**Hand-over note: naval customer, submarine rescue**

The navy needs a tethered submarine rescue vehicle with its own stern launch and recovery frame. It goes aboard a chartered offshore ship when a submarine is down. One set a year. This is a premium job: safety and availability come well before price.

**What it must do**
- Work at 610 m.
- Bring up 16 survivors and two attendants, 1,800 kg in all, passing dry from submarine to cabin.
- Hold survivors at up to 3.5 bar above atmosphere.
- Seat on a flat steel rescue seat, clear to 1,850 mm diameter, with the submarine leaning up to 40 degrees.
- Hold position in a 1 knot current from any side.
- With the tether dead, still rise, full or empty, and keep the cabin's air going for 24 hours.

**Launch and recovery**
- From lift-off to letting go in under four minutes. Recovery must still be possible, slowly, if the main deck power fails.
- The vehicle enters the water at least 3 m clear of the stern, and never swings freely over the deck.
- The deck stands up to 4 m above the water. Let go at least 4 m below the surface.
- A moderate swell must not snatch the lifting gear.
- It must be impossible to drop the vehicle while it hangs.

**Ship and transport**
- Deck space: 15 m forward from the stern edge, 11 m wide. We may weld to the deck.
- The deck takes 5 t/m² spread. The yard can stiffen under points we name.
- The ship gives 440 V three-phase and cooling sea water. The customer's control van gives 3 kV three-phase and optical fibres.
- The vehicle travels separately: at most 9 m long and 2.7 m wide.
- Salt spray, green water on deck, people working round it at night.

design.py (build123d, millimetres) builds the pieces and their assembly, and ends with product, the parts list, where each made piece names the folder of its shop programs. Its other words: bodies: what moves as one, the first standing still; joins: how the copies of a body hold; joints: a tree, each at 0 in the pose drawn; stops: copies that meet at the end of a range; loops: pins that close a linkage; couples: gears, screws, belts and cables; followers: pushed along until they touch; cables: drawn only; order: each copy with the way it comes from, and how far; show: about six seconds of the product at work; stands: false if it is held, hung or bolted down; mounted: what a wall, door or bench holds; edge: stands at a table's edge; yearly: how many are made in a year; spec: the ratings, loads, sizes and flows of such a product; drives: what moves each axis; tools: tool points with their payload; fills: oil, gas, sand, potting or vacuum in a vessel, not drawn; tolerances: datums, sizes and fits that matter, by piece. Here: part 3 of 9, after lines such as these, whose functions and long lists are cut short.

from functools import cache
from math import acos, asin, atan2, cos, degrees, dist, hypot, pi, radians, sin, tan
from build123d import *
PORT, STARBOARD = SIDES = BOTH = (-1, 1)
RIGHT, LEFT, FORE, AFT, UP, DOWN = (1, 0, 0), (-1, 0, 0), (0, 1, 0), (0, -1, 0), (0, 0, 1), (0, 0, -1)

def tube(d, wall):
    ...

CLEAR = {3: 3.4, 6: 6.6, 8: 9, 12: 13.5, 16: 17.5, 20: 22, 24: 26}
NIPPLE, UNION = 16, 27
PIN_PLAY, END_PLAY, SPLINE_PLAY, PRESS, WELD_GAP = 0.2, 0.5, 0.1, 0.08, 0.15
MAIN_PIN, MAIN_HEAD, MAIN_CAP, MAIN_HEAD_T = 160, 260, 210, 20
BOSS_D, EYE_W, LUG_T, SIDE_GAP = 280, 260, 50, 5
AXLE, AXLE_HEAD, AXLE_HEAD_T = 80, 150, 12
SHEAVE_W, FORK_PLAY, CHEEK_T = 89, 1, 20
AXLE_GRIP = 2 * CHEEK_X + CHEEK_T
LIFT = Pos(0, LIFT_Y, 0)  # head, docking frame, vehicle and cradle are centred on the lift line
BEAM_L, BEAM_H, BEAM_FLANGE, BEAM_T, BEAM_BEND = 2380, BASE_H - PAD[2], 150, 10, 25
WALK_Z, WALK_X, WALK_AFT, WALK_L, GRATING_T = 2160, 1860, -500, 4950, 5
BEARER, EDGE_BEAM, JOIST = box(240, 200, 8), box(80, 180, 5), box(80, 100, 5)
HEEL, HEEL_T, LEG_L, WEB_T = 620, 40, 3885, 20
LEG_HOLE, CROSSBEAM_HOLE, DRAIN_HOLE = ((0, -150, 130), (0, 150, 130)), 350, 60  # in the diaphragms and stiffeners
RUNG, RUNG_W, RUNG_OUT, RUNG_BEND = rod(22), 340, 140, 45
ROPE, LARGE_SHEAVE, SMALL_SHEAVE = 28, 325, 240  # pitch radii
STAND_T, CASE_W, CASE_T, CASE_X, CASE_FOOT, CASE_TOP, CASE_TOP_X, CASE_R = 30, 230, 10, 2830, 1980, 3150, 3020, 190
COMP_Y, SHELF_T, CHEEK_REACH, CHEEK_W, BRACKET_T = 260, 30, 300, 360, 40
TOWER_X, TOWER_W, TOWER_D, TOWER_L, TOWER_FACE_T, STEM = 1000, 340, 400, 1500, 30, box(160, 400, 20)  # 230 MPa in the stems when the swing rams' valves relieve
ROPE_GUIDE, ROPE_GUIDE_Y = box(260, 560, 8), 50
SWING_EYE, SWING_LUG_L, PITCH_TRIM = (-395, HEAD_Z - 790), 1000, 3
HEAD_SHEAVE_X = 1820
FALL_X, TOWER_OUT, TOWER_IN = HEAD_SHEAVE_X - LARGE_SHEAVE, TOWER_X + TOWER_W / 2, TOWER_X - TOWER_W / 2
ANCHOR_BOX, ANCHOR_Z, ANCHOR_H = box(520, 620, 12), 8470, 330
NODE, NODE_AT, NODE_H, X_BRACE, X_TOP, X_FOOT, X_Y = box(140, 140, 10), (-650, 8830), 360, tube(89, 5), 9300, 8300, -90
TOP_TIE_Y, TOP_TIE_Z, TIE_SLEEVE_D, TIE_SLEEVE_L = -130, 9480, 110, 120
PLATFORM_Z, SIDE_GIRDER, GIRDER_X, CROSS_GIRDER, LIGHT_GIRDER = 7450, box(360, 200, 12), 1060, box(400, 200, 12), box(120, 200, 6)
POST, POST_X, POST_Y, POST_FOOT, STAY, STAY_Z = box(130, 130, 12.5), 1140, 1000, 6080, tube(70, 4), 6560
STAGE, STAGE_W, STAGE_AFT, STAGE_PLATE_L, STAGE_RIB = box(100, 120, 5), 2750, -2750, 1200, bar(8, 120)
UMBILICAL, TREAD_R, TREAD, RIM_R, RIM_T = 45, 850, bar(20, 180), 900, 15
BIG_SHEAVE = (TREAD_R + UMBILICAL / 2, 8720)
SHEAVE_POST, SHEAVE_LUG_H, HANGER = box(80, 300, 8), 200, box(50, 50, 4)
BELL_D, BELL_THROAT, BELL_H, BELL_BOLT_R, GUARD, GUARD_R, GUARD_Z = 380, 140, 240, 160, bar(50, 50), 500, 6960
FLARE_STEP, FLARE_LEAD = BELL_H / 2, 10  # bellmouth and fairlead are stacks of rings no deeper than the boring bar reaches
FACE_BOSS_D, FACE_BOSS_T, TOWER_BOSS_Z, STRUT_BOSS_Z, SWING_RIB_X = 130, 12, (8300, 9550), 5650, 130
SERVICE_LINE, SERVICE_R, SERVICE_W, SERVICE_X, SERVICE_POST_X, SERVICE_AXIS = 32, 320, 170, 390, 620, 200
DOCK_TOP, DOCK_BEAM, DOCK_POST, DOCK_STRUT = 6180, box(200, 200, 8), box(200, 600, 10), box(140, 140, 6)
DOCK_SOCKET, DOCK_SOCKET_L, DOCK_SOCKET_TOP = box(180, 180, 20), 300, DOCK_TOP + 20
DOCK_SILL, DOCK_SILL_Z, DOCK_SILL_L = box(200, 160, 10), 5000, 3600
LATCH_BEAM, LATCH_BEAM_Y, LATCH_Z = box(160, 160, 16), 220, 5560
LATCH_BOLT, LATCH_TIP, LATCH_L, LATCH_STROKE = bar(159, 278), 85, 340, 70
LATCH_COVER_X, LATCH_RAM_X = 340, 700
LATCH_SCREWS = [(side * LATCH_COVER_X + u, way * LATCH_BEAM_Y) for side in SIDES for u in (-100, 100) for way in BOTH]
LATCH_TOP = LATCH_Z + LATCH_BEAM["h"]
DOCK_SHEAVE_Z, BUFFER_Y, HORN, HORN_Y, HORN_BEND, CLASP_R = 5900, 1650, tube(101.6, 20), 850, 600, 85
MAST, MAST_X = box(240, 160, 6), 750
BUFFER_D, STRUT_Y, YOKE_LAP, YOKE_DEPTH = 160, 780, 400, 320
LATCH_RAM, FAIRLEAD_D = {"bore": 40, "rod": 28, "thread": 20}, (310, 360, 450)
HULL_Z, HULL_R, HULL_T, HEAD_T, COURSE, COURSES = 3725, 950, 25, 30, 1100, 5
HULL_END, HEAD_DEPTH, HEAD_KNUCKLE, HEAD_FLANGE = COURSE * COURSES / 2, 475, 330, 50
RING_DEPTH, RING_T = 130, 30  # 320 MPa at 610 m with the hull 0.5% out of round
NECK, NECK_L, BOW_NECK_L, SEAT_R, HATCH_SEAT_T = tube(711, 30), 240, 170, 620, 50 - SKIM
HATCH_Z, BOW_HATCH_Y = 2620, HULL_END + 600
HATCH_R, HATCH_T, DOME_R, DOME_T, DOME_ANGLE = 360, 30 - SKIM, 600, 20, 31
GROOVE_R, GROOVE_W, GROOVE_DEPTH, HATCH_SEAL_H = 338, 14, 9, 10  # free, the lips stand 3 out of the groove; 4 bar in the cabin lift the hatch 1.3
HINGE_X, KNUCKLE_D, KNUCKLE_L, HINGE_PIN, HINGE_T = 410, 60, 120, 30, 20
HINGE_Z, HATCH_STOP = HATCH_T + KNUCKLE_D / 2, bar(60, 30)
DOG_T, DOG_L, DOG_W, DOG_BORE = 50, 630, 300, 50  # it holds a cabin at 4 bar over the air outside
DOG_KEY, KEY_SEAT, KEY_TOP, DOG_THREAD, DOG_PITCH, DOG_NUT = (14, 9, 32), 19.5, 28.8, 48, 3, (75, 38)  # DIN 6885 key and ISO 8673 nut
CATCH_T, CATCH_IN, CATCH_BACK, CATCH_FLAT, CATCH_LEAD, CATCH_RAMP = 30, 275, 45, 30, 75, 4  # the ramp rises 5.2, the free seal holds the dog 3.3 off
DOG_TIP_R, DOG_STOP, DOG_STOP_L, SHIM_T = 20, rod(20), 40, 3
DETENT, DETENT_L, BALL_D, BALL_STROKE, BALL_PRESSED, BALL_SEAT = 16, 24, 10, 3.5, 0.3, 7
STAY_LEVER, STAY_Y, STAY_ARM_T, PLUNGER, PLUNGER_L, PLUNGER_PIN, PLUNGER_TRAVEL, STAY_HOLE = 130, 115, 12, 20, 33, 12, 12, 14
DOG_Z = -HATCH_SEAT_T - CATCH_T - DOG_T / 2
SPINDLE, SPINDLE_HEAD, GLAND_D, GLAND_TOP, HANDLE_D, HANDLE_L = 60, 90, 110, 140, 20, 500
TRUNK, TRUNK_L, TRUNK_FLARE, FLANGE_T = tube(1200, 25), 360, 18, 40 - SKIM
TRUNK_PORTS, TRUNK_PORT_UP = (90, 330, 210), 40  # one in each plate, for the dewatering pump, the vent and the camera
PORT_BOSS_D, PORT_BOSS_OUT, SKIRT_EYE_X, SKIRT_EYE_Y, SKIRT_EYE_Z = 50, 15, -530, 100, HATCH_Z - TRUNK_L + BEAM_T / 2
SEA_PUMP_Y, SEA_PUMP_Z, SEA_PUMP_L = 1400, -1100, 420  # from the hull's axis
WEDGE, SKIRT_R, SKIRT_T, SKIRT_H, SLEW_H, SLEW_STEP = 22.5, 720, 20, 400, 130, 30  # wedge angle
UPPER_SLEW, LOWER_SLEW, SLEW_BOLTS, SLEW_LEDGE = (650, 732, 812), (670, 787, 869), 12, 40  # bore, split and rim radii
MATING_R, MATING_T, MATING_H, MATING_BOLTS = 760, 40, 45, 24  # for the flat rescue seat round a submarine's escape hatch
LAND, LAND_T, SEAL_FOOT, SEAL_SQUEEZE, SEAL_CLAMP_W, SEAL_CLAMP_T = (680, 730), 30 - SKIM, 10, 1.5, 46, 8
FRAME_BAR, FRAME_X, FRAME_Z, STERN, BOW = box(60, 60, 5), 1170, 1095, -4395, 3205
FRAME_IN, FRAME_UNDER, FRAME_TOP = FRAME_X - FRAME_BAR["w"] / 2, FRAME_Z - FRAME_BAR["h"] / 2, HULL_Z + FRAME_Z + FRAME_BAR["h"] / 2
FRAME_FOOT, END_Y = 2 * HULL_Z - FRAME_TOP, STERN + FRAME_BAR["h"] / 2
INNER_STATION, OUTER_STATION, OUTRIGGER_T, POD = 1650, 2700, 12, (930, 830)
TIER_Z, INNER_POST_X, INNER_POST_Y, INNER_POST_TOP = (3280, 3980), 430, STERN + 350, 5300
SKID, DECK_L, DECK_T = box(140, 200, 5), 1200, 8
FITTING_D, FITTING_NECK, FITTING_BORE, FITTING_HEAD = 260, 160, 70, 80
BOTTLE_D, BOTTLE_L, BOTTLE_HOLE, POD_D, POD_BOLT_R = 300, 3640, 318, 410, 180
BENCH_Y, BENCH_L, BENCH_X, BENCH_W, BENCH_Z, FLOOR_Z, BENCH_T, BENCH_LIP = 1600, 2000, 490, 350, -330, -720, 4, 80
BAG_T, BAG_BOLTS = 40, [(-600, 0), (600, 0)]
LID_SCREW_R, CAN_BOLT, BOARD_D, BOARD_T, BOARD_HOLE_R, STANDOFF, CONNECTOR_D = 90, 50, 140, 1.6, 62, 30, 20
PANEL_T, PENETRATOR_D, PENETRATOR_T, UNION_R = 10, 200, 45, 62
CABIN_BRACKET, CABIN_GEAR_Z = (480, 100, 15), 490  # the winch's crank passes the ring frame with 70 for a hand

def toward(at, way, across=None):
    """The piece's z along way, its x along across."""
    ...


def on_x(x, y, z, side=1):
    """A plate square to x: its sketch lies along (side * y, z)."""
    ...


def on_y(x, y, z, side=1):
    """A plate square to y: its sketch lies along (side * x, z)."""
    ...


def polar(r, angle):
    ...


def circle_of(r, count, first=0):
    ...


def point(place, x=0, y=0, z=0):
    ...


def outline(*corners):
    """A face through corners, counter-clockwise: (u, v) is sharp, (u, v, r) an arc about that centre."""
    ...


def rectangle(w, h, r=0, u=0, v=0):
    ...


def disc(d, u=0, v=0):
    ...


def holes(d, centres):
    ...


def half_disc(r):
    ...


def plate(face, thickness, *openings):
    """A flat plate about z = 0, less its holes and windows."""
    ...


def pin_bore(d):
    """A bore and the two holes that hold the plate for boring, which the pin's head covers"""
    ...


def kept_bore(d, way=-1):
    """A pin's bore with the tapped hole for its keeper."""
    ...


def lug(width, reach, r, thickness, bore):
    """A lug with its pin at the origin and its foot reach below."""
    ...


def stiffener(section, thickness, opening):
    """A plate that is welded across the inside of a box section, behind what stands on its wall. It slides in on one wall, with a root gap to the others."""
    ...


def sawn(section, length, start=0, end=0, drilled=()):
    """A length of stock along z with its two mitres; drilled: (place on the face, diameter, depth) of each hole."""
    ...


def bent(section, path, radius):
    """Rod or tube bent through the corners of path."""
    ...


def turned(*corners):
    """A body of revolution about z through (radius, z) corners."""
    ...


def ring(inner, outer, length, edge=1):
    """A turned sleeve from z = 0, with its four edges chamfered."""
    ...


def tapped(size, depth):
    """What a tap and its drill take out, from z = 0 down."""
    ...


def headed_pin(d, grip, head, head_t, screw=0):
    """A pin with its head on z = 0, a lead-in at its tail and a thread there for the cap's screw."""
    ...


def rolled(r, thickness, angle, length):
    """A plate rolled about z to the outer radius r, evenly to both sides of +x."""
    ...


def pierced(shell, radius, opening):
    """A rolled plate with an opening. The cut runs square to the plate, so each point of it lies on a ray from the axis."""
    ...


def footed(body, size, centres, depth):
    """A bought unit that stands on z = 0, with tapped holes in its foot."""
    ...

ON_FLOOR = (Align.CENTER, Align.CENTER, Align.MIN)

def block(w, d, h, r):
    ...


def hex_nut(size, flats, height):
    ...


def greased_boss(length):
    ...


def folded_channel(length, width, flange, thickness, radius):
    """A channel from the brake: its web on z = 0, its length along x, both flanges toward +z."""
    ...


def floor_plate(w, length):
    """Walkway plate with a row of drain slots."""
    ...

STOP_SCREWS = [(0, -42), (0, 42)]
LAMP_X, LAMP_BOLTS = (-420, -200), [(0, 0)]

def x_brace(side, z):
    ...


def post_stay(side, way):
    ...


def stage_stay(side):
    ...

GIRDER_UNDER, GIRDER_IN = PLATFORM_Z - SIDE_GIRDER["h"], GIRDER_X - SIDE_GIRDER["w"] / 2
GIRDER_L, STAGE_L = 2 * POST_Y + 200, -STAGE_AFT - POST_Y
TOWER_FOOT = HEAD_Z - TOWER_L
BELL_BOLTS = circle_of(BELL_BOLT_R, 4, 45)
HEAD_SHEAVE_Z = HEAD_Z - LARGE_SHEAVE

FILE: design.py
@cache
def make_tower_side():
    return plate(outline((-TOWER_D / 2, -TOWER_L), (TOWER_D / 2, -TOWER_L), (0, 0, TOWER_D / 2)), WEB_T, disc(BOSS_D + WELD_GAP))


@cache
def make_tower_face():
    return plate(rectangle(TOWER_W - 2 * WEB_T, TOWER_L), TOWER_FACE_T)


@cache
def make_tower_foot():
    return plate(rectangle(TOWER_W + 20, TOWER_D + 20, 10), WEB_T, disc(60))


@cache
def make_tower_boss():
    return greased_boss(TOWER_W)


@cache
def make_tower_stem():
    return sawn(STEM, TOWER_FOOT - WEB_T - PLATFORM_Z)


@cache
def make_swing_lug():
    return lug(SWING_LUG_L, -SWING_EYE[0] - TOWER_D / 2, 90, CHEEK_T, AXLE)


@cache
def make_head_sheave_cheek():
    inner, low = TOWER_OUT - HEAD_SHEAVE_X, ANCHOR_Z + ANCHOR_H - HEAD_SHEAVE_Z
    return plate(outline((inner, low), (-290, low), (0, 0, 150), (inner, 60)), CHEEK_T, *kept_bore(AXLE), disc(260, -350, -210), outline((-570, -490, 20), (-420, -490, 20), (-570, -390, 20)))


@cache
def make_anchor_box():
    return sawn(ANCHOR_BOX, ANCHOR_H)


@cache
def make_anchor_plate():
    """It takes the dead end of the rope, in a load pin."""
    return plate(rectangle(ANCHOR_BOX["w"] - 2 * ANCHOR_BOX["wall"], 200), STAND_T, disc(50, FALL_X - TOWER_OUT - ANCHOR_BOX["w"] / 2, -30))


@cache
def make_anchor_floor():
    """Both parts of the rope pass through it."""
    u = FALL_X - TOWER_OUT
    return plate(rectangle(ANCHOR_BOX["w"], ANCHOR_BOX["h"], ANCHOR_BOX["r"], ANCHOR_BOX["w"] / 2), WEB_T, disc(110, u, -40), disc(70, u, SMALL_SHEAVE))


@cache
def make_tower_gusset():
    """One stands under the anchor box in line with each face of the tower."""
    return plate(outline((0, TOWER_FOOT + WEB_T - ANCHOR_Z), (ANCHOR_BOX["w"], -30), (ANCHOR_BOX["w"], 0), (0, 0)), TOWER_FACE_T)


@cache
def make_swing_rib():
    return plate(outline((0, -430), (100, -130), (100, 0), (0, 60)), WEB_T)

@cache
def make_face_boss():
    return plate(disc(FACE_BOSS_D), FACE_BOSS_T)


@cache
def make_stem_gusset():
    reach, height = POST_Y - STEM["h"] / 2, TOWER_FOOT - WEB_T - PLATFORM_Z
    return plate(outline((0, 0), (reach, 0), (reach, 40), (10, height), (0, height)), WEB_T)


@cache
def make_stem_bracket():
    """With these the tower tapers into its stem."""
    reach = (TOWER_W - STEM["w"]) / 2
    return plate(outline((0, -180), (10, -180), (reach, -10), (reach, 0), (0, 0)), WEB_T)


@cache
def make_rope_guide():
    return sawn(ROPE_GUIDE, SIDE_GIRDER["h"])


@cache
def make_rope_guide_arm():
    return sawn(JOIST, FALL_X - ROPE_GUIDE["w"] / 2 - GIRDER_X - SIDE_GIRDER["w"] / 2)


@cache
def make_brace_node():
    return sawn(NODE, NODE_H)


@cache
def make_upper_cross_brace():
    return sawn(X_BRACE, *x_brace(1, X_TOP)[1:])


@cache
def make_lower_cross_brace():
    return sawn(X_BRACE, *x_brace(1, X_FOOT)[1:])


@cache
def make_tower_tie():
    return sawn(X_BRACE, 2 * TOWER_IN)


@cache
def make_tie_sleeve():
    return ring(X_BRACE["d"] + WELD_GAP, TIE_SLEEVE_D, TIE_SLEEVE_L)


@cache
def make_side_girder():
    return sawn(SIDE_GIRDER, GIRDER_L)


@cache
def make_girder_stiffener():
    """Two stand over each guide post, in line with its walls, and keep the girder's open end square"""
    return stiffener(SIDE_GIRDER, WEB_T, disc(DRAIN_HOLE))


@cache
def make_sheave_girder():
    return sawn(CROSS_GIRDER, 2 * GIRDER_IN)


@cache
def make_light_girder():
    return sawn(LIGHT_GIRDER, 2 * GIRDER_IN)


@cache
def make_guide_post():
    return sawn(POST, GIRDER_UNDER - POST_FOOT)


@cache
def make_guide_collar():
    """The winches pull the docking frame's sockets up against four of these before the A-frame moves."""
    return plate(rectangle(DOCK_SOCKET["w"], DOCK_SOCKET["h"], DOCK_SOCKET["r"]), WEB_T, rectangle(POST["w"] + WELD_GAP, POST["h"] + WELD_GAP, POST["r"]))


@cache
def make_guide_nose():
    return turned((0, 0), (POST["w"] / 2, 0), (POST["w"] / 2, 20), (15, 110), (0, 110))


@cache
def make_post_stay():
    return sawn(STAY, *post_stay(1, 1)[1:])


@cache
def make_stage_stay():
    return sawn(STAY, *stage_stay(1)[1:])


@cache
def make_stage_beam():
    return sawn(STAGE, STAGE_L)


@cache
def make_stage_edge():
    return sawn(STAGE, STAGE_W)


@cache
def make_stage_plate():
    return floor_plate(STAGE_PLATE_L, 2 * POST_X + STAGE["w"])


@cache
def make_stage_rib():
    return sawn(STAGE_RIB, STAGE_PLATE_L - STAGE["w"])


@cache
def make_sheave_post():
    return sawn(SHEAVE_POST, BIG_SHEAVE[1] - SHEAVE_LUG_H - PLATFORM_Z)


@cache
def make_sheave_lug():
    return lug(SHEAVE_POST["h"], SHEAVE_LUG_H, 140, LUG_T, MAIN_PIN)


@cache
def make_umbilical_sheave_side():
    windows = [outline((*polar(290, a), 45), (*polar(560, a - 14), 70), (*polar(560, a + 14), 70)) for a in (30, 90, 150)]
    return plate(half_disc(RIM_R), RIM_T, disc(BOSS_D + WELD_GAP), *windows)


@cache
def make_umbilical_sheave_tread():
    return rolled(TREAD_R, TREAD["w"], 120, TREAD["h"])


@cache
def make_bellmouth_plate():
    return plate(rectangle(2 * GUARD_R + 100, 720, 20), WEB_T, disc(240), *holes(CLEAR[16], BELL_BOLTS))


def flare_ring(throat, d, level):
    """One ring of a trumpet that opens downward from z = 0, and bends the umbilical no tighter than its sheave does."""
    with BuildPart() as part:
        with BuildSketch(Plane.XZ):
            add(rectangle(d / 2, FLARE_STEP, 0, d / 4, -(level + 0.5) * FLARE_STEP))
            with Locations((throat / 2 + TREAD_R, -FLARE_LEAD)):
                Circle(TREAD_R, mode=Mode.INTERSECT)
        revolve(axis=Axis.Z)
    return part.part


@cache
def make_bellmouth_throat():
    with BuildPart() as part:
        add(flare_ring(BELL_THROAT, BELL_D, 0))
        with Locations(*BELL_BOLTS):
            Hole(CLEAR[16] / 2)
    return part.part


@cache
def make_bellmouth():
    with BuildPart() as part:
        add(flare_ring(BELL_THROAT, BELL_D, 1))
        with Locations(*[(u, v, -FLARE_STEP) for u, v in BELL_BOLTS]):
            add(tapped(16, 45), mode=Mode.SUBTRACT)
    return part.part


@cache
def make_guard_ring():
    return plate(disc(2 * GUARD_R + GUARD["w"]), GUARD["h"], disc(2 * GUARD_R - GUARD["w"] - 20))


@cache
def make_guard_hanger():
    return sawn(HANGER, GIRDER_UNDER - WEB_T - GUARD_Z - GUARD["h"] / 2)


SERVICE_BOLTS, SERVICE_SWIVEL = [(u, v) for u in (-80, 80) for v in (-120, 120)], 170
SERVICE_DRUM = on_x(SERVICE_X - SERVICE_POST_X, 0, SERVICE_AXIS)


@cache
def make_service_reel_seat():
    return plate(rectangle(220, 330, 15), WEB_T, *holes(CLEAR[16], SERVICE_BOLTS))


@cache
def make_service_reel():
    """Foot, spring motor, and the case of the rotary union and slip ring."""
    with BuildPart() as part:
        add(block(220, 300, 120, 15))
        with Locations(on_x(0, 0, SERVICE_AXIS)):
            add(turned((0, -130), (150, -130), (150, 40), (90, 50), (90, SERVICE_SWIVEL), (0, SERVICE_SWIVEL)))
        with Locations(SERVICE_DRUM):
            add(turned((0, 0), (30.1, 0), (30.1, 199.8), (45.2, 199.8), (45.2, 240.2), (0, 240.2)), mode=Mode.SUBTRACT)
    return footed(part.part, 16, SERVICE_BOLTS, 32)


@cache
def make_service_reel_drum():
    """Three layers of five turns hold the line; with the hoist fully out, two turns of it stay on."""
    half, pack, rim = SERVICE_W / 2, SERVICE_R - SERVICE_LINE / 2, SERVICE_R + SERVICE_LINE
    return turned((0, -half), (rim, -half), (rim, 4 - half), (pack, 4 - half), (pack, half - 4), (rim, half - 4), (rim, half), (30, half), (30, 200), (45, 200), (45, 240), (0, 240))


# ======== Docking frame


DOCK_IN, DOCK_OUT = POST_X - DOCK_POST["w"] / 2, POST_X + DOCK_POST["w"] / 2
DOCK_FLOOR = DOCK_SILL_Z + DOCK_SILL["h"]
DOCK_BEAM_L = 2 * POST_Y - DOCK_SOCKET["h"] - 2 * WEB_T
HORN_PATH = [(0, 0, WEB_T + 10), (0, 0, -850), (280, 0, -1400)]
LATCH_RAM_BOLTS = [(-70, 0), (70, 0)]
LATCH_AXIS = LATCH_Z + LATCH_BOLT["w"] / 2
LATCH_TAIL = LATCH_TIP + LATCH_L
LATCH_RAMP, LATCH_MOUTH = 30, FITTING_D + 1


@cache
def make_dock_sill():
    return sawn(DOCK_SILL, DOCK_SILL_L)


@cache
def make_buffer_pad():
    return plate(disc(BUFFER_D), WEB_T, disc(16))


@cache
def make_dock_post():
    return sawn(DOCK_POST, DOCK_TOP - DOCK_BEAM["h"] - DOCK_FLOOR)


@cache
def make_dock_strut():
    return sawn(DOCK_STRUT, DOCK_TOP - DOCK_BEAM["h"] - DOCK_FLOOR)


@cache
def make_dock_beam():
    return sawn(DOCK_BEAM, DOCK_BEAM_L)


@cache
def make_dock_beam_end():
    """It takes the socket's load to the beam's webs"""
    return plate(rectangle(DOCK_BEAM["w"], DOCK_BEAM["h"], DOCK_BEAM["r"]), WEB_T)


@cache
def make_dock_socket():
    return sawn(DOCK_SOCKET, DOCK_SOCKET_L)


@cache
def make_latch_beam():
    taps = [(toward((0, LATCH_BEAM["h"] / 2, DOCK_IN + x), FORE), 16, LATCH_BEAM["wall"] + 1) for x, _ in LATCH_SCREWS[::2]]
    return sawn(LATCH_BEAM, 2 * DOCK_IN, drilled=taps)


@cache
def make_latch_floor():
    bolts = [(side * LATCH_RAM_X + u, v) for side in SIDES for u, v in LATCH_RAM_BOLTS]
    return plate(rectangle(1800, 2 * LATCH_BEAM_Y + 100, 20), BRACKET_T, disc(FITTING_D + 16), *holes(CLEAR[16], bolts))


@cache
def make_latch_cover():
    """It keeps the bolts down, and its hole centres the head of the lift fitting."""
    return plate(rectangle(2 * LATCH_COVER_X + 300, 2 * LATCH_BEAM_Y + 100, 20), WEB_T, *pin_bore(LATCH_MOUTH), *holes(CLEAR[16], LATCH_SCREWS))


@cache
def make_latch_bolt():
    """Its nose is ramped underneath, so that the rising fitting pushes it open."""
    with BuildPart() as part:
        add(sawn(LATCH_BOLT, LATCH_L - LATCH_BOLT["w"] / 2 * tan(radians(LATCH_RAMP)), 0, LATCH_RAMP))
        with Locations(Rot(180, 0, 0)):
            add(tapped(LATCH_RAM["thread"], 48), mode=Mode.SUBTRACT)
    return part.part


@cache
def make_latch_ram_barrel():
    """A block cylinder along z, with a closing spring and a switch for each end."""
    nose, bore, shank = LATCH_TAIL + LATCH_STROKE + 60 - LATCH_RAM_X, LATCH_RAM["bore"] / 2, LATCH_RAM["rod"] / 2 + 0.1
    with BuildPart() as part:
        with Locations((0, 0, nose)):
            Box(LATCH_BOLT["w"], 130, 300, align=ON_FLOOR)
        add(turned((0, nose), (shank, nose), (shank, nose + 50), (bore, nose + 50), (bore, nose + 90 + LATCH_STROKE), (0, nose + 90 + LATCH_STROKE)), mode=Mode.SUBTRACT)
        with Locations(*[toward((-LATCH_BOLT["w"] / 2, 0, u), LEFT) for u, _ in LATCH_RAM_BOLTS]):
            Hole(8, 32)
    return part.part


@cache
def make_latch_ram_rod():
    tail = LATCH_TAIL - LATCH_RAM_X
    face = tail + LATCH_STROKE + 110
    piston, shank, stud = LATCH_RAM["bore"] / 2 - 0.1, LATCH_RAM["rod"] / 2, LATCH_RAM["thread"] / 2
    return turned((0, tail - 40), (stud, tail - 40), (stud, tail), (shank, tail), (shank, face), (piston, face), (piston, face + 40), (0, face + 40))


DOCK_REACH, DOCK_BRACKET_TOP = FALL_X + AXLE_GRIP / 2 + 15 - DOCK_OUT, DOCK_SHEAVE_Z - CHEEK_REACH
FAIRLEAD_THROAT = FITTING_D + 6


@cache
def make_dock_sheave_bracket():
    return plate(rectangle(DOCK_REACH, DOCK_POST["h"], 0, DOCK_REACH / 2), BRACKET_T)


@cache
def make_dock_yoke():
    """It laps latch beam, post and sheave bracket, and carries the lift's moment past the post's walls"""
    post, shelf = -DOCK_POST["w"], DOCK_BRACKET_TOP - LATCH_Z
    lap = post - YOKE_LAP
    return plate(outline((lap, 0), (post, -YOKE_DEPTH), (0, -YOKE_DEPTH), (DOCK_REACH, -30), (DOCK_REACH, shelf), (0, LATCH_BEAM["h"]), (lap, LATCH_BEAM["h"])), WEB_T)


@cache
def make_fairlead_throat():
    """The fairlead leads the lift fitting in. During a dive the latches stay open, and the umbilical slides on its bare flare up to 24 degrees off plumb."""
    return flare_ring(FAIRLEAD_THROAT, FAIRLEAD_D[0], 0)


@cache
def make_fairlead_flare():
    return flare_ring(FAIRLEAD_THROAT, FAIRLEAD_D[1], 1)


@cache
def make_fairlead_mouth():
    return flare_ring(FAIRLEAD_THROAT, FAIRLEAD_D[2], 2)


@cache
def make_guide_horn():
    """It springs back from 31 kNm; a pair with its sill takes up 480 J, and the vehicle brings 280 at 0.5 m/s."""
    return bent(HORN, HORN_PATH, HORN_BEND)


@cache
def make_horn_clasp():
    """One over the sill and one under it take the horn's moment as a couple; the notch clears the strut."""
    strut, lap = -(HORN["d"] + DOCK_SILL["w"] - DOCK_STRUT["w"]) / 2 + 2, DOCK_SILL["r"] - HORN["d"] / 2 - DOCK_SILL["w"]
    return plate(outline((lap, 2), (strut, 2), (strut, -CLASP_R), (0, 0, CLASP_R), (strut, 2 * CLASP_R), (lap, 2 * CLASP_R)), WEB_T, disc(HORN["d"] + WELD_GAP))


@cache
def make_camera_mast():
    return sawn(MAST, DOCK_TOP - LATCH_TOP, drilled=[(toward((MAST["w"] / 2, 0, 350), RIGHT), CLEAR[12], MAST["wall"] + 1)])


@cache
def make_camera():
    return footed(turned((0, 0), (50, 0), (50, 110), (58, 115), (58, 150), (42, 150), (42, 144), (0, 144)), 12, LAMP_BOLTS, 30)


@cache
def make_dock_buffer():
    height = DOCK_SILL_Z - WEB_T - FRAME_TOP
    return turned((0, -height), (60, -height), (BUFFER_D / 2, -20), (BUFFER_D / 2, 0), (8, 0), (8, 18), (0, 18))


# ======== Pressure hull and hatches


HULL_IN = HULL_R - HULL_T
HATCHES = (LIFT * toward((0, 0, HATCH_Z), DOWN, RIGHT), LIFT * toward((0, BOW_HATCH_Y, HULL_Z), FORE, RIGHT))
HULL_PLATES = [(COURSE * k, -90 + 60 * (k % 2) + 120 * n) for k in range(-2, 3) for n in range(3)]  # the seams are staggered
KEEL_PLATE = (0, -90)
HINGE_GRIP = KNUCKLE_L + 2 * END_PLAY + 2 * HINGE_T
GLAND_FOOT = DOG_Z + DOG_T / 2 + END_PLAY
DOME_Z = HATCH_T - DOME_R * cos(radians(DOME_ANGLE))  # the dome's centre
SCRUBBER_Y, SCRUBBER_BOLTS = (-800, -400), [(-100, 0), (100, 0)]


def hull_plate(y, angle):
    return LIFT * toward((0, y, HULL_Z), FORE, (cos(radians(angle)), 0, sin(radians(angle))))


def neck_opening():
    """The hole for the hatch's neck, as (angle round the hull, distance along it)."""
    return [(degrees(asin(u / HULL_IN)), v) for u, v in circle_of((NECK["d"] + WELD_GAP) / 2, 72)]


@cache
def make_hull_plate():
    return rolled(HULL_R, HULL_T, 120, COURSE)


@cache
def make_keel_plate():
    return pierced(make_hull_plate(), HULL_R, neck_opening())


def half_ring(inner, outer, thickness, size=0, radius=0):
    """Half of a flange, with its share of the bolt circle. The cutting table is too narrow for whole rings"""
    bolts = circle_of(radius, SLEW_BOLTS, 180 / SLEW_BOLTS)[: SLEW_BOLTS // 2] if size else []
    return plate(half_disc(outer), thickness, disc(2 * inner), *holes(size, bolts))


@cache
def make_ring_frame():
    return half_ring(HULL_IN - RING_DEPTH, HULL_IN, RING_T)


def dished_head(opening):
    """A 2:1 ellipsoidal head as the dishing works sell it, to ASME's crown of 0.9 and knuckle of 0.17 diameters, with an opening at its pole."""
    hub, rise = HULL_R - HEAD_KNUCKLE, HEAD_DEPTH - HEAD_KNUCKLE
    drop = (hub**2 - rise**2) / (2 * rise)
    blend = degrees(atan2(drop, hub))
    with BuildPart() as part:
        with BuildSketch(Plane.XZ):
            with BuildLine():
                for wall in (0, HEAD_T):
                    Line((HULL_R - wall, 0), (HULL_R - wall, HEAD_FLANGE))
                    CenterArc((hub, HEAD_FLANGE), HEAD_KNUCKLE - wall, 0, blend)
                    CenterArc((0, HEAD_FLANGE - drop), drop + HEAD_DEPTH - wall, blend, 90 - blend)
                Line((HULL_R, 0), (HULL_R - HEAD_T, 0))
                Line((0, HEAD_FLANGE + HEAD_DEPTH), (0, HEAD_FLANGE + HEAD_DEPTH - HEAD_T))
            make_face()
            Rectangle(opening, 2 * HULL_R, mode=Mode.SUBTRACT)
        revolve(axis=Axis.Z)
    return part.part


@cache
def make_aft_head():
    return dished_head(PENETRATOR_D + WELD_GAP)


@cache
def make_bow_head():
    return dished_head(NECK["d"] + WELD_GAP)


PENETRATOR_PORTS = circle_of(UNION_R, 4, 45)  # air, oxygen, the skirt's vent, and sea water to flood it by hand


@cache
def make_penetrator():
    with BuildPart() as part:
        add(ring(CONNECTOR_D, PENETRATOR_D, PENETRATOR_T))
        with Locations(*PENETRATOR_PORTS):
            Hole(UNION / 2)
    return part.part


UNION_L, UNION_SHANK, REDUCER_L, VALVE_OUTLET = 70, 70, 100, (28, 0, 50)


@cache
def make_hull_union():
    """A bulkhead union with its sealing ring."""
    with BuildPart() as part:
        with BuildSketch():
            RegularPolygon(16, 6, major_radius=False)
        extrude(amount=45)
        add(turned((0, -UNION_SHANK), (UNION / 2, -UNION_SHANK), (UNION / 2, UNION_L), (0, UNION_L)))
    return part.part


@cache
def make_gas_reducer():
    """On the sea side of the hull, so that no pipe in the cabin carries the bottles' pressure"""
    with BuildPart() as part:
        with BuildSketch():
            RegularPolygon(16, 6, major_radius=False)
        extrude(amount=25)
        add(turned((0, -UNION_SHANK), (UNION / 2, -UNION_SHANK), (UNION / 2, 25), (27, 25), (27, REDUCER_L - 20), (10, REDUCER_L - 12), (10, REDUCER_L), (0, REDUCER_L)))
    return part.part


@cache
def make_hull_valve():
    """It screws onto a line's shank inside the penetrator, so that the crew shuts the line where it enters"""
    with BuildPart() as part:
        with BuildSketch():
            RegularPolygon(20.5, 6, major_radius=False)
        extrude(amount=30)
        add(turned((0, 30), (18, 30), (18, 68), (11, 70), (11, 88), (4, 88), (4, 100), (28, 100), (28, 112), (0, 112)))
        with Locations(toward(VALVE_OUTLET, LEFT)):
            Cylinder(9, VALVE_OUTLET[0], align=ON_FLOOR)
        Hole(UNION / 2, 29)
    return part.part


@cache
def make_connector():
    """A wet-mateable bulkhead connector with its moulded plug."""
    return turned((0, -25), (CONNECTOR_D / 2, -25), (CONNECTOR_D / 2, 0), (19, 0), (19, 12), (16, 12), (16, 55), (9, 75), (0, 75))


@cache
def make_floor_neck():
    return sawn(NECK, NECK_L)


@cache
def make_bow_neck():
    return sawn(NECK, BOW_NECK_L)


@cache
def make_hatch_seat():
    return plate(disc(2 * SEAT_R), HATCH_SEAT_T, disc(NECK["d"] - 2 * NECK["wall"]))


DOG_TIP_X = DOG_L / 2 - DOG_TIP_R
DOG_FLANK = acos((DOG_W / 2 - DOG_TIP_R) / DOG_TIP_X)
DOG_STOP_Y = ((DOG_W + DOG_STOP["d"]) / 2 - DOG_TIP_X * cos(DOG_FLANK)) / sin(DOG_FLANK)
BALL_Z = BALL_STROKE - BALL_PRESSED - BALL_D / 2
NOSE_BACK = BALL_Z + BALL_D / 2 * cos(asin(BALL_SEAT / BALL_D))


def catch_blank():
    with BuildSketch() as face:
        Circle(NECK["d"] / 2 - NECK["wall"])
        with Locations((CATCH_IN, -CATCH_BACK)):
            Rectangle(100, CATCH_BACK + CATCH_FLAT + CATCH_LEAD, align=(Align.MIN, Align.MIN), mode=Mode.INTERSECT)
    return plate(face.sketch, CATCH_T)


@cache
def make_hatch_catch():
    """Its ramp leads the dog onto the flat, and draws the hatch down on its seal. One of a pair carries the detent, the other the switch."""
    with BuildPart() as part:
        add(catch_blank())
        split(bisect_by=Plane(origin=(0, CATCH_FLAT, -CATCH_T / 2), z_dir=(0, -tan(radians(CATCH_RAMP)), 1)), keep=Keep.TOP)
        with Locations((DOG_TIP_X, 0)):
            Hole(DETENT / 2)
    return part.part


@cache
def make_dog_stop():
    """The dog is home when it meets this."""
    return sawn(DOG_STOP, DOG_STOP_L)


@cache
def make_detent():
    """A ball plunger with its nose on z = 0. Its ball drops into the dog when that is home, and yields to the handle on either side."""
    with BuildPart() as part:
        Cylinder(DETENT / 2, DETENT_L, align=(Align.CENTER, Align.CENTER, Align.MAX))
        with Locations((0, 0, BALL_Z + BALL_PRESSED)):
            Sphere(BALL_D / 2 + 0.05, mode=Mode.SUBTRACT)
            Cylinder(BALL_D / 2 + 0.05, BALL_STROKE + BALL_D / 2, align=(Align.CENTER, Align.CENTER, Align.MAX), mode=Mode.SUBTRACT)
        with Locations((0, 0, -DETENT_L)):
            Box(DETENT, 2.5, 6, mode=Mode.SUBTRACT)
    return part.part


@cache
def make_detent_ball():
    with BuildPart() as part:
        Sphere(BALL_D / 2)
    return part.part


@cache
def make_hatch_switch():
    """It sees the dog's tip only when the hatch is shut and dogged"""
    with BuildPart() as part:
        Cylinder(DETENT / 2, CATCH_T - NOSE_BACK, align=(Align.CENTER, Align.CENTER, Align.MAX))
        with BuildSketch(Plane.XY.offset(NOSE_BACK - CATCH_T)):
            RegularPolygon(9.5, 6, major_radius=False)
        extrude(amount=-12)
    return part.part


@cache
def make_stay_arm():
    """On the bow hatch; wide open, its hole takes the index plunger's pin, with 0.8 kN at 10 degrees of heel."""
    return plate(outline((303 - HINGE_X, -KNUCKLE_D / 2), (338 - HINGE_X, -KNUCKLE_D / 2), (0, STAY_LEVER, 22)), STAY_ARM_T, disc(STAY_HOLE, 0, STAY_LEVER))


def stay_lug_blank():
    return plate(outline((-28, -HINGE_Z), (28, -HINGE_Z), (0, 0, 24)), STAND_T)


@cache
def make_stay_lug():
    """It is welded to the seat in one jig with the hinge's lugs."""
    with BuildPart() as part:
        add(stay_lug_blank())
        Hole(PLUNGER / 2)
    return part.part


@cache
def make_stay_plunger():
    with BuildPart() as part:
        Cylinder(PLUNGER / 2, PLUNGER_L, align=(Align.CENTER, Align.CENTER, Align.MAX))
        with BuildSketch():
            RegularPolygon(11, 6, major_radius=False)
        extrude(amount=10)
        Hole(PLUNGER_PIN / 2 + 0.03)
    return part.part


@cache
def make_stay_pin():
    r, tip = PLUNGER_PIN / 2, -PLUNGER_L - PLUNGER_TRAVEL
    return turned((0, tip), (r - 1, tip), (r, tip + 1), (r, 10), (10, 10), (10, 20), (16.5, 29), (16.5, 35), (9, 42), (0, 42))


@cache
def make_hatch_lug():
    return plate(outline((-34, -HINGE_Z), (70, -HINGE_Z), (40, 70), (-25, 70)), HINGE_T, disc(HINGE_PIN))


@cache
def make_hatch_stop():
    return sawn(HATCH_STOP, KNUCKLE_L + 2 * END_PLAY)


HATCH_CLAMPS = circle_of(HATCH_R - 8, 4, 45)  # holes outside the seal that hold the ring for milling


def hatch_ring_blank():
    with BuildSketch() as face:
        Circle(HATCH_R)
        Rectangle(HINGE_X, KNUCKLE_L, align=(Align.MIN, Align.CENTER))
    return plate(face.sketch, HATCH_T, disc(2 * HATCH_R - 120), *holes(CLEAR[6], HATCH_CLAMPS))


@cache
def make_hatch_ring():
    with BuildPart() as part:
        add(hatch_ring_blank())
        with BuildSketch(Plane.XY.offset(-HATCH_T / 2)):
            Circle(GROOVE_R + GROOVE_W / 2)
            Circle(GROOVE_R - GROOVE_W / 2, mode=Mode.SUBTRACT)
        extrude(amount=GROOVE_DEPTH, mode=Mode.SUBTRACT)
    return part.part


@cache
def make_hatch_dome():
    arcs = [[polar(r, 90 - a) for a in (degrees(asin((GLAND_D + WELD_GAP) / 2 / r)), DOME_ANGLE / 2, DOME_ANGLE)] for r in (DOME_R, DOME_R + DOME_T)]
    with BuildPart() as part:
        with BuildSketch(Plane.XZ):
            with BuildLine():
                for arc in arcs:
                    ThreePointArc(*arc)
                for end in (0, 2):
                    Line(arcs[0][end], arcs[1][end])
            make_face()
        revolve(axis=Axis.Z)
    return part.part


@cache
def make_hatch_knuckle():
    """Its lugs are welded on while the hatch lies dogged on its seat, so that the hinge doesn't hold it off."""
    return ring(HINGE_PIN, KNUCKLE_D, KNUCKLE_L)


@cache
def make_hatch_seal():
    """One lip faces the sea and one the cabin, both bent over by the seat; the pressure behind a lip presses it on."""
    side = GROOVE_W / 2 - 0.5
    half = [(side, 0), (side, 4), (3, 5), (side, HATCH_SEAL_H - 1), (side - 1.5, HATCH_SEAL_H)]
    return turned(*[(GROOVE_R + u, -v) for u, v in (*[(-u, v) for u, v in half], (0, 6), *reversed(half))])


@cache
def make_hatch_gland():
    """Stainless, since both O-rings run in its bore; the room between them is packed with grease."""
    return ring(SPINDLE, GLAND_D, GLAND_TOP - GLAND_FOOT - 2 * SHIM_T)


@cache
def make_dog_shim():
    """One at each end of the gland. Leaves go from one to the other until the dog just draws the hatch onto its seat."""
    return plate(disc(SPINDLE_HEAD), SHIM_T, disc(SPINDLE))


SPINDLE_RING, SPINDLE_RING_Z, SPINDLE_GROOVE = (52, 5), (80, 100), 6.6
HANDLE_Z, DOG_BACK = GLAND_TOP + 22, DOG_Z - DOG_T / 2
SPINDLE_TOP, SPINDLE_FOOT, SPIGOT_END, GRIP_OUT = HANDLE_Z + HANDLE_D, DOG_BACK - DOG_NUT[1] - 4, DOG_BACK + 10, 110
KEYWAY = toward((KEY_SEAT, 0, (SPIGOT_END + DOG_BACK + DOG_T) / 2), RIGHT, UP)
GRIP_PATH = [(-HANDLE_L / 2, 0, 0), (-HANDLE_L / 2, 0, -GRIP_OUT), (HANDLE_L / 2, 0, -GRIP_OUT), (HANDLE_L / 2, 0, 0)]


def spindle_blank():
    r, spigot, stud, groove, head = (SPINDLE - PIN_PLAY) / 2, (DOG_BORE - PIN_PLAY) / 2, DOG_THREAD / 2, SPINDLE_RING[0] / 2, SPINDLE_HEAD / 2
    grooves = [(u, z + way * SPINDLE_GROOVE / 2) for z in SPINDLE_RING_Z for u, way in ((r, -1), (groove, -1), (groove, 1), (r, 1))]
    foot = [(0, SPINDLE_FOOT), (stud - 2, SPINDLE_FOOT), (stud, SPINDLE_FOOT + 2), (stud, SPIGOT_END - 1), (spigot, SPIGOT_END), (spigot, DOG_BACK + DOG_T)]
    return turned(*foot, (r, DOG_BACK + DOG_T), *grooves, (r, GLAND_TOP), (head, GLAND_TOP), (head, SPINDLE_TOP - 2), (head - 2, SPINDLE_TOP), (0, SPINDLE_TOP))


@cache
def make_dog_key():
    width, height, length = DOG_KEY
    with BuildPart() as part:
        with BuildSketch():
            SlotOverall(length, width)
        extrude(amount=height)
    return part.part


@cache
def make_dog_nut():
    return hex_nut(DOG_THREAD, *DOG_NUT)


@cache
def make_hatch_spindle():
    with BuildPart() as part:
        add(spindle_blank())
        with Locations(toward((0, 0, HANDLE_Z), FORE)):
            Hole(HANDLE_D / 2)
        with Locations(KEYWAY):
            add(make_dog_key(), mode=Mode.SUBTRACT)
    return part.part


@cache
def make_o_ring(bore, cord):
    with BuildPart() as part:
        Torus((bore + cord) / 2, cord / 2)
    return part.part


@cache
def make_hatch_handle():
    with BuildPart() as part:
        Cylinder(HANDLE_D / 2 + 0.025, HANDLE_L)
    return part.part


def dog_blank():
    return plate(outline((-DOG_TIP_X, 0, DOG_TIP_R), (0, 0, DOG_W / 2), (DOG_TIP_X, 0, DOG_TIP_R), (0, 0, DOG_W / 2)), DOG_T, disc(DOG_BORE), disc(BALL_SEAT, DOG_TIP_X))


@cache
def make_hatch_dog():
    with BuildPart() as part:
        add(dog_blank())
        Box(KEY_TOP, DOG_KEY[0], DOG_T, align=(Align.MIN, Align.CENTER, Align.CENTER), mode=Mode.SUBTRACT)
    return part.part


@cache
def make_dog_grip():
    """The dog is turned by it from inside, and the hand winch's rope hooks onto it."""
    return bent(RUNG, GRIP_PATH, RUNG_BEND)


@cache
def make_hatch_pin():
    return headed_pin(HINGE_PIN, HINGE_GRIP, 50, 8, 12)


@cache
def make_hatch_pin_cap():
    return ring(CLEAR[12], 50, 8)


@cache
def make_cabin_frame():
    step, seat, aisle, back = BENCH_Z - BENCH_LIP - 5, BENCH_Z - BENCH_T, BENCH_X - BENCH_W / 2 + 15, BENCH_X + BENCH_W / 2 - 15
    half = [(HULL_R, -HULL_R), (HULL_R, step), (back, step), (back, seat), (aisle, seat), (aisle, FLOOR_Z)]
    with BuildSketch() as face:
        Circle(HULL_IN)
        add(outline(*half, *[(-u, v) for u, v in reversed(half)]), mode=Mode.INTERSECT)
    return plate(face.sketch, 8, *holes(180, [(s * 545, -530) for s in SIDES]), disc(100, 0, -825))

@cache
def make_bench():
    with BuildPart() as part:
        add(folded_channel(BENCH_L, BENCH_W, BENCH_LIP, BENCH_T, 2 * BENCH_T))
        with Locations(*BAG_BOLTS):
            Hole(CLEAR[12] / 2)
    return part.part


@cache
def make_water_bag():
    """Drained, it lies flat on its base board and is the bench's cushion."""
    return footed(block(BENCH_L, BENCH_W - 30, BAG_T, 30), 12, BAG_BOLTS, 26)


@cache
def make_cabin_floor():
    return plate(rectangle(2 * BENCH_X - BENCH_W - 60, BENCH_L), GRATING_T, *holes(CLEAR[12], [(u, y + 100) for y in SCRUBBER_Y for u, _ in SCRUBBER_BOLTS]))


@cache
def make_scrubber():
    return footed(turned((0, 0), (160, 0), (160, 150), (140, 160), (140, 520), (150, 520), (150, 560), (0, 560)), 12, SCRUBBER_BOLTS, 25)


GEAR_SCREWS = [(u, v) for u in (-56, 56) for v in (-29, 29)]  # the hand winch's base
GEAR_BASE_T = 3


@cache
def make_cabin_bracket():
    """It hangs from the crown of a ring frame; x runs up it."""
    length, width, thickness = CABIN_BRACKET
    return plate(rectangle(length, width, 20, HULL_IN - 20 - CABIN_GEAR_Z - length / 2), thickness, *holes(8, GEAR_SCREWS))


def gear_base():
    with BuildPart() as part:
        Box(132, 90, GEAR_BASE_T, align=ON_FLOOR)
        with Locations(*GEAR_SCREWS):
            Hole(CLEAR[8] / 2)
    return part.part


@cache
def make_hatch_winch():
    """Base, cheeks, drum and crank; its load brake lowers and raises the floor hatch."""
    with BuildPart() as part:
        add(gear_base())
        with Locations(*[on_y(0, way * 43.5, 0) for way in BOTH]):
            add(plate(outline((-66, 0), (66, 0), (38, 102, 18), (0, 56, 29)), 3))
        with Locations(toward((0, 0, 56), FORE)):
            Cylinder(20, 84)
            with Locations((0, 0, -39), (0, 0, 25)):
                Cylinder(48, 3)
        with Locations(toward((38, 45, 102), FORE, RIGHT)):
            Cylinder(19, 26, align=ON_FLOOR)
            with Locations((0, 0, 30)):
                add(plate(outline((0, 0, 14), (-180, 0, 14)), 8))
            with Locations((-180, 0, 34)):
                Cylinder(14, 110, align=ON_FLOOR)
    return part.part


@cache
def make_gas_panel():
    """Regulators and valves for oxygen, cabin air and the skirt's vent."""
    with BuildPart() as part:
        add(gear_base())
        with Locations((0, 0, GEAR_BASE_T)):
            add(block(80, 320, 100, 8))
            with GridLocations(0, 100, 1, 3):
                Cylinder(28, 130, align=ON_FLOOR)
    return part.part


def padded(body):
    """A bought fitting on a base with two screw holes."""
    with BuildPart() as part:
        add(block(100, 100, 4, 6))
        add(body)
        with Locations(*STOP_SCREWS):
            Hole(CLEAR[6] / 2, 5)
    return part.part


@cache
def make_cabin_lamp():
    return padded(turned((0, 0), (33, 0), (33, 25), (27, 40), (14, 48), (0, 50)))


@cache
def make_atmosphere_monitor():
    """It shows the cabin's oxygen, carbon dioxide and pressure to the attendants and the pilot"""
    with BuildPart() as part:
        add(block(100, 66, 60, 6))
        with Locations((0, 0, 60)):
            Box(80, 44, 4, mode=Mode.SUBTRACT)
    return padded(part.part)


@cache
def make_intercom():
    """Loudspeaker, microphone and call button"""
    with BuildPart() as part:
        add(block(100, 66, 60, 6))
        with Locations((-15, 0, 60)):
            Hole(24, 3)
        with Locations((32, 0, 60)):
            Cylinder(9, 10)
    return padded(part.part)


# ======== Articulated skirt


TRUNK_FOOT = HATCH_Z - TRUNK_L
SKIRT_TOP = TRUNK_FOOT - 2 * FLANGE_T - SLEW_H
WEDGE_FACE = LIFT * Pos(0, 0, SKIRT_TOP - SKIRT_H) * Rot(0, WEDGE, 0)
UPPER_JOINT, LOWER_JOINT = LIFT * Pos(0, 0, TRUNK_FOOT - FLANGE_T) * Rot(0, 0, 90), WEDGE_FACE * Pos(0, 0, -FLANGE_T) * Rot(0, 0, -90)
SKIRT_FOOT = Pos(point(WEDGE_FACE, 0, 0, -2 * FLANGE_T - SLEW_H)) * Pos(0, 0, -SKIRT_H)
SLEW_RING_H, SLEW_SINK = SLEW_H - SLEW_STEP, 22
TRUNK_SLANT = (TRUNK_L - WELD_GAP - TRUNK["wall"] * sin(radians(TRUNK_FLARE))) / cos(radians(TRUNK_FLARE))
TRUNK_WAIST = (TRUNK["d"] - TRUNK["wall"] + TRUNK_SLANT * sin(radians(TRUNK_FLARE))) / 2
TRUNK_HOLE = Pos(TRUNK_WAIST, 0, 0) * Rot(0, -TRUNK_FLARE, 0) * toward((TRUNK["wall"] / 2, 0, TRUNK_PORT_UP), RIGHT, UP)
TRUNK_PLATES = [LIFT * Pos(0, 0, TRUNK_FOOT + TRUNK_L / 2) * Rot(0, 0, angle) for angle in TRUNK_PORTS]
SEAL_FACE, SEAL_BOLTS = SKIRT_FOOT * Pos(0, 0, SEAL_SQUEEZE - SEAL_FOOT - MATING_T), circle_of(MATING_R, MATING_BOLTS, 180 / MATING_BOLTS)


def slew_circles(radii):
    """The radii of the inner and the outer bolt circle. The inner holes are dry at both ends, the outer ones wet: none crosses the wall."""
    return radii[0] + SLEW_LEDGE / 2 + 2, (radii[1] + radii[2]) / 2 + 1


def wedge_height(angle, tall):
    """The shell's height at an angle from its middle; the square-cut edge touches the slanted flange with its nearer corner."""
    reach = SKIRT_R - SKIRT_T if tall else -SKIRT_R
    return SKIRT_H + reach * cos(radians(angle)) * tan(radians(WEDGE))


def half_shell(r, thickness, height, step):
    """Half of a rolled shell that stands on z = 0; height gives its square-cut upper edge at each angle."""
    with BuildPart() as waste:
        for angle in range(-90 - step, 91 + step, step):
            with BuildSketch(Plane.XZ.rotated((0, 0, angle))):
                add(rectangle(4 * thickness, 2 * SKIRT_H, 0, r, height(angle) + SKIRT_H))
        loft()
    with BuildPart() as part:
        with Locations((0, 0, SKIRT_H)):
            add(rolled(r, thickness, 180, 2 * SKIRT_H))
        add(waste.part, mode=Mode.SUBTRACT)
    return part.part


def wedge_shell(tall):
    return half_shell(SKIRT_R, SKIRT_T, lambda angle: wedge_height(angle, tall), 15)


COLLAR_R, COLLAR_Z = TRUNK["d"] / 2, HATCH_Z + HATCH_SEAT_T


def collar_height(angle):
    """Up to the hull, at an angle from the keel."""
    return HULL_Z - COLLAR_Z - HULL_R * cos(asin((COLLAR_R - TRUNK["wall"]) * sin(radians(angle)) / HULL_R))


@cache
def make_trunk_collar():
    """It carries the trunk's wall on to the hull, so that the sea's load on a dry skirt doesn't bend the hatch seat"""
    return half_shell(COLLAR_R, TRUNK["wall"], collar_height, 10)


@cache
def make_tall_wedge_shell():
    return wedge_shell(True)


@cache
def make_short_wedge_shell():
    return wedge_shell(False)


@cache
def make_trunk_plate():
    """A third of the conical trunk, about its waist."""
    with BuildPart() as part:
        with BuildSketch(Plane.XZ.rotated((0, 0, -60))):
            with Locations((TRUNK_WAIST, 0)):
                Rectangle(TRUNK["wall"], TRUNK_SLANT, rotation=TRUNK_FLARE)
        revolve(axis=Axis.Z, revolution_arc=120)
        with Locations(TRUNK_HOLE):
            Hole(PORT_BOSS_D / 2, TRUNK["wall"] + 2)
    return part.part


def port_boss(thread):
    """Welded through the trunk's wall, it gives a sealing ring a flat face."""
    with BuildPart() as part:
        Cylinder((PORT_BOSS_D - WELD_GAP) / 2, PENETRATOR_T, align=(Align.CENTER, Align.CENTER, Align.MAX))
        chamfer(part.edges().filter_by(GeomType.CIRCLE), 1)
        if thread:
            Hole(thread / 2)
    return part.part


@cache
def make_union_boss():
    return port_boss(UNION)


@cache
def make_connector_boss():
    return port_boss(CONNECTOR_D)


@cache
def make_trunk_shelf():
    """From it a camera and a lamp look down through the skirt at the submarine's seat."""
    with BuildSketch() as face:
        Circle(UPPER_SLEW[0] + 30)
        add(rectangle(240, 4 * SKIRT_EYE_Y, 0, SKIRT_EYE_X - 60), mode=Mode.INTERSECT)
    return plate(face.sketch, BEAM_T, *holes(CLEAR[12], [(SKIRT_EYE_X, way * SKIRT_EYE_Y) for way in BOTH]))


SEA_PUMP_BOLTS = [(-80, 0), (80, 0)]


@cache
def make_pump_hanger():
    return plate(rectangle(260, 300, 30, 0, 50), OUTRIGGER_T, disc(2 * HULL_R, 0, -SEA_PUMP_Z), *holes(CLEAR[16], SEA_PUMP_BOLTS))


@cache
def make_dewatering_pump():
    return footed(turned((0, 0), (110, 0), (110, 200), (70, 210), (70, 280), (90, 290), (90, SEA_PUMP_L), (0, SEA_PUMP_L)), 16, SEA_PUMP_BOLTS, 32)


@cache
def make_trunk_flange():
    return half_ring(*UPPER_SLEW[:2], FLANGE_T, 20, slew_circles(UPPER_SLEW)[0])


@cache
def make_crown_flange():
    return half_ring(UPPER_SLEW[0] + SLEW_LEDGE, UPPER_SLEW[2] - 12, FLANGE_T, 20, slew_circles(UPPER_SLEW)[1])


@cache
def make_upper_wedge_flange():
    return half_ring(*LOWER_SLEW[:2], FLANGE_T, 20, slew_circles(LOWER_SLEW)[0])


@cache
def make_lower_wedge_flange():
    return half_ring(LOWER_SLEW[0] + SLEW_LEDGE / 2, LOWER_SLEW[2], FLANGE_T, 20, slew_circles(LOWER_SLEW)[1])


def mating_flange_blank():
    return half_ring(LAND[0] - 10, MATING_R + 35, MATING_T)


@cache
def make_mating_flange():
    with BuildPart() as part:
        add(mating_flange_blank())
        with Locations(*[toward((u, v, -MATING_T / 2), DOWN) for u, v in SEAL_BOLTS if v > 0]):
            add(tapped(12, 23), mode=Mode.SUBTRACT)
    return part.part


@cache
def make_mating_land():
    """Under the shell's wall, it bears the sea's 13 MN on the submarine's seat, steel on steel."""
    return half_ring(*LAND, LAND_T)


@cache
def make_seal_clamp():
    return plate(half_disc(MATING_R + SEAL_CLAMP_W / 2), SEAL_CLAMP_T, disc(2 * MATING_R - SEAL_CLAMP_W), *holes(CLEAR[12], [(u, v) for u, v in SEAL_BOLTS if v > 0]))


@cache
def make_mating_seal():
    """A flat foot for the clamp, and a lip that the sea presses onto the seat."""
    with BuildPart() as part:
        add(turned(*[(MATING_R + u, -v) for u, v in ((-26, 0), (-26, SEAL_FOOT), (26, SEAL_FOOT), (74, MATING_H), (80, MATING_H - 4), (35, 0))]))
        with Locations(*SEAL_BOLTS):
            Hole(CLEAR[12] / 2)
    return part.part


def slew_fixed(radii):
    """The inner ring with its raceway, and the arm that carries motor, pinion and encoder."""
    bore, split, rim = radii
    with BuildPart() as part:
        add(turned((bore, 0), (bore, -SLEW_RING_H), (split, -SLEW_RING_H), (split, -85), (split + 12, -85), (split + 12, -55), (split, -55), (split, 0)))
        with Locations(((split + rim + 140) / 2 - 10, 0, -13)):
            Box(rim + 160 - split, 150, 26)
        with Locations((rim + 76, 0, 0)):
            add(turned((0, -115), (74, -115), (74, 0), (65, 0), (65, 200), (35, 210), (35, 260), (0, 260)))
        with PolarLocations(slew_circles(radii)[0], SLEW_BOLTS, 180 / SLEW_BOLTS):
            Hole(CLEAR[20] / 2)
    return part.part


def slew_moving(radii):
    """The geared outer ring. Its foot reaches in under the inner ring, and takes the sea's load from it through a sealed cushion of oil."""
    foot, split, rim, cushion = radii[0] + SLEW_LEDGE, radii[1] + 0.3, radii[2], -SLEW_RING_H - 0.2
    with BuildPart() as part:
        add(turned((split, -SLEW_STEP), (split, -54.8), (split + 12, -54.8), (split + 12, -85.2), (split, -85.2), (split, cushion), (foot, cushion), (foot, -SLEW_H), (rim, -SLEW_H), (rim, -SLEW_STEP)))
        with Locations((0, 0, -SLEW_STEP)):
            with PolarLocations(slew_circles(radii)[1], SLEW_BOLTS, 180 / SLEW_BOLTS):
                CounterBoreHole(CLEAR[20] / 2, 17, SLEW_SINK)
    return part.part


@cache
def make_upper_slew_drive():
    return slew_fixed(UPPER_SLEW)


@cache
def make_upper_slew_ring():
    return slew_moving(UPPER_SLEW)


@cache
def make_lower_slew_drive():
    return slew_fixed(LOWER_SLEW)


@cache
def make_lower_slew_ring():
    return slew_moving(LOWER_SLEW)


# ======== Vehicle frame, lift fitting and buoyancy


RAIL_L, FRAME_W, SLEEVE_D = (BOW - STERN) / 2, FRAME_BAR["w"], 22
STATIONS = (-OUTER_STATION, -INNER_STATION, INNER_STATION, OUTER_STATION)
QUADRANTS = [(side, level) for side in SIDES for level in BOTH]
POD_BOLTS = circle_of(POD_BOLT_R, 4, 45)
DECK_Z = FRAME_FOOT + DECK_T
BEACONS, BEACON_BOLTS = ((90, 1), (-210, -1)), [(-45, 0), (45, 0)]  # along the upper bar; over or under it
GUARD_TUBE, GUARD_PATH = tube(30, 3), [(-190, 0, 0), (-190, 0, 600), (190, 0, 600), (190, 0, 0)]
VALVE_PACK_AT, EYES_X, EYES_Y = [(-250, STERN + 950), (250, STERN + 950)], (-200, 60, 280), STERN + 260
PANEL_Y = INNER_POST_Y + FRAME_W / 2
RESERVOIR_D, RESERVOIR_H, RESERVOIR_X, RESERVOIR_Y = 200, 450, 110, STERN + 540
RESERVOIR_BOLTS = [(0, -60), (0, 60)]
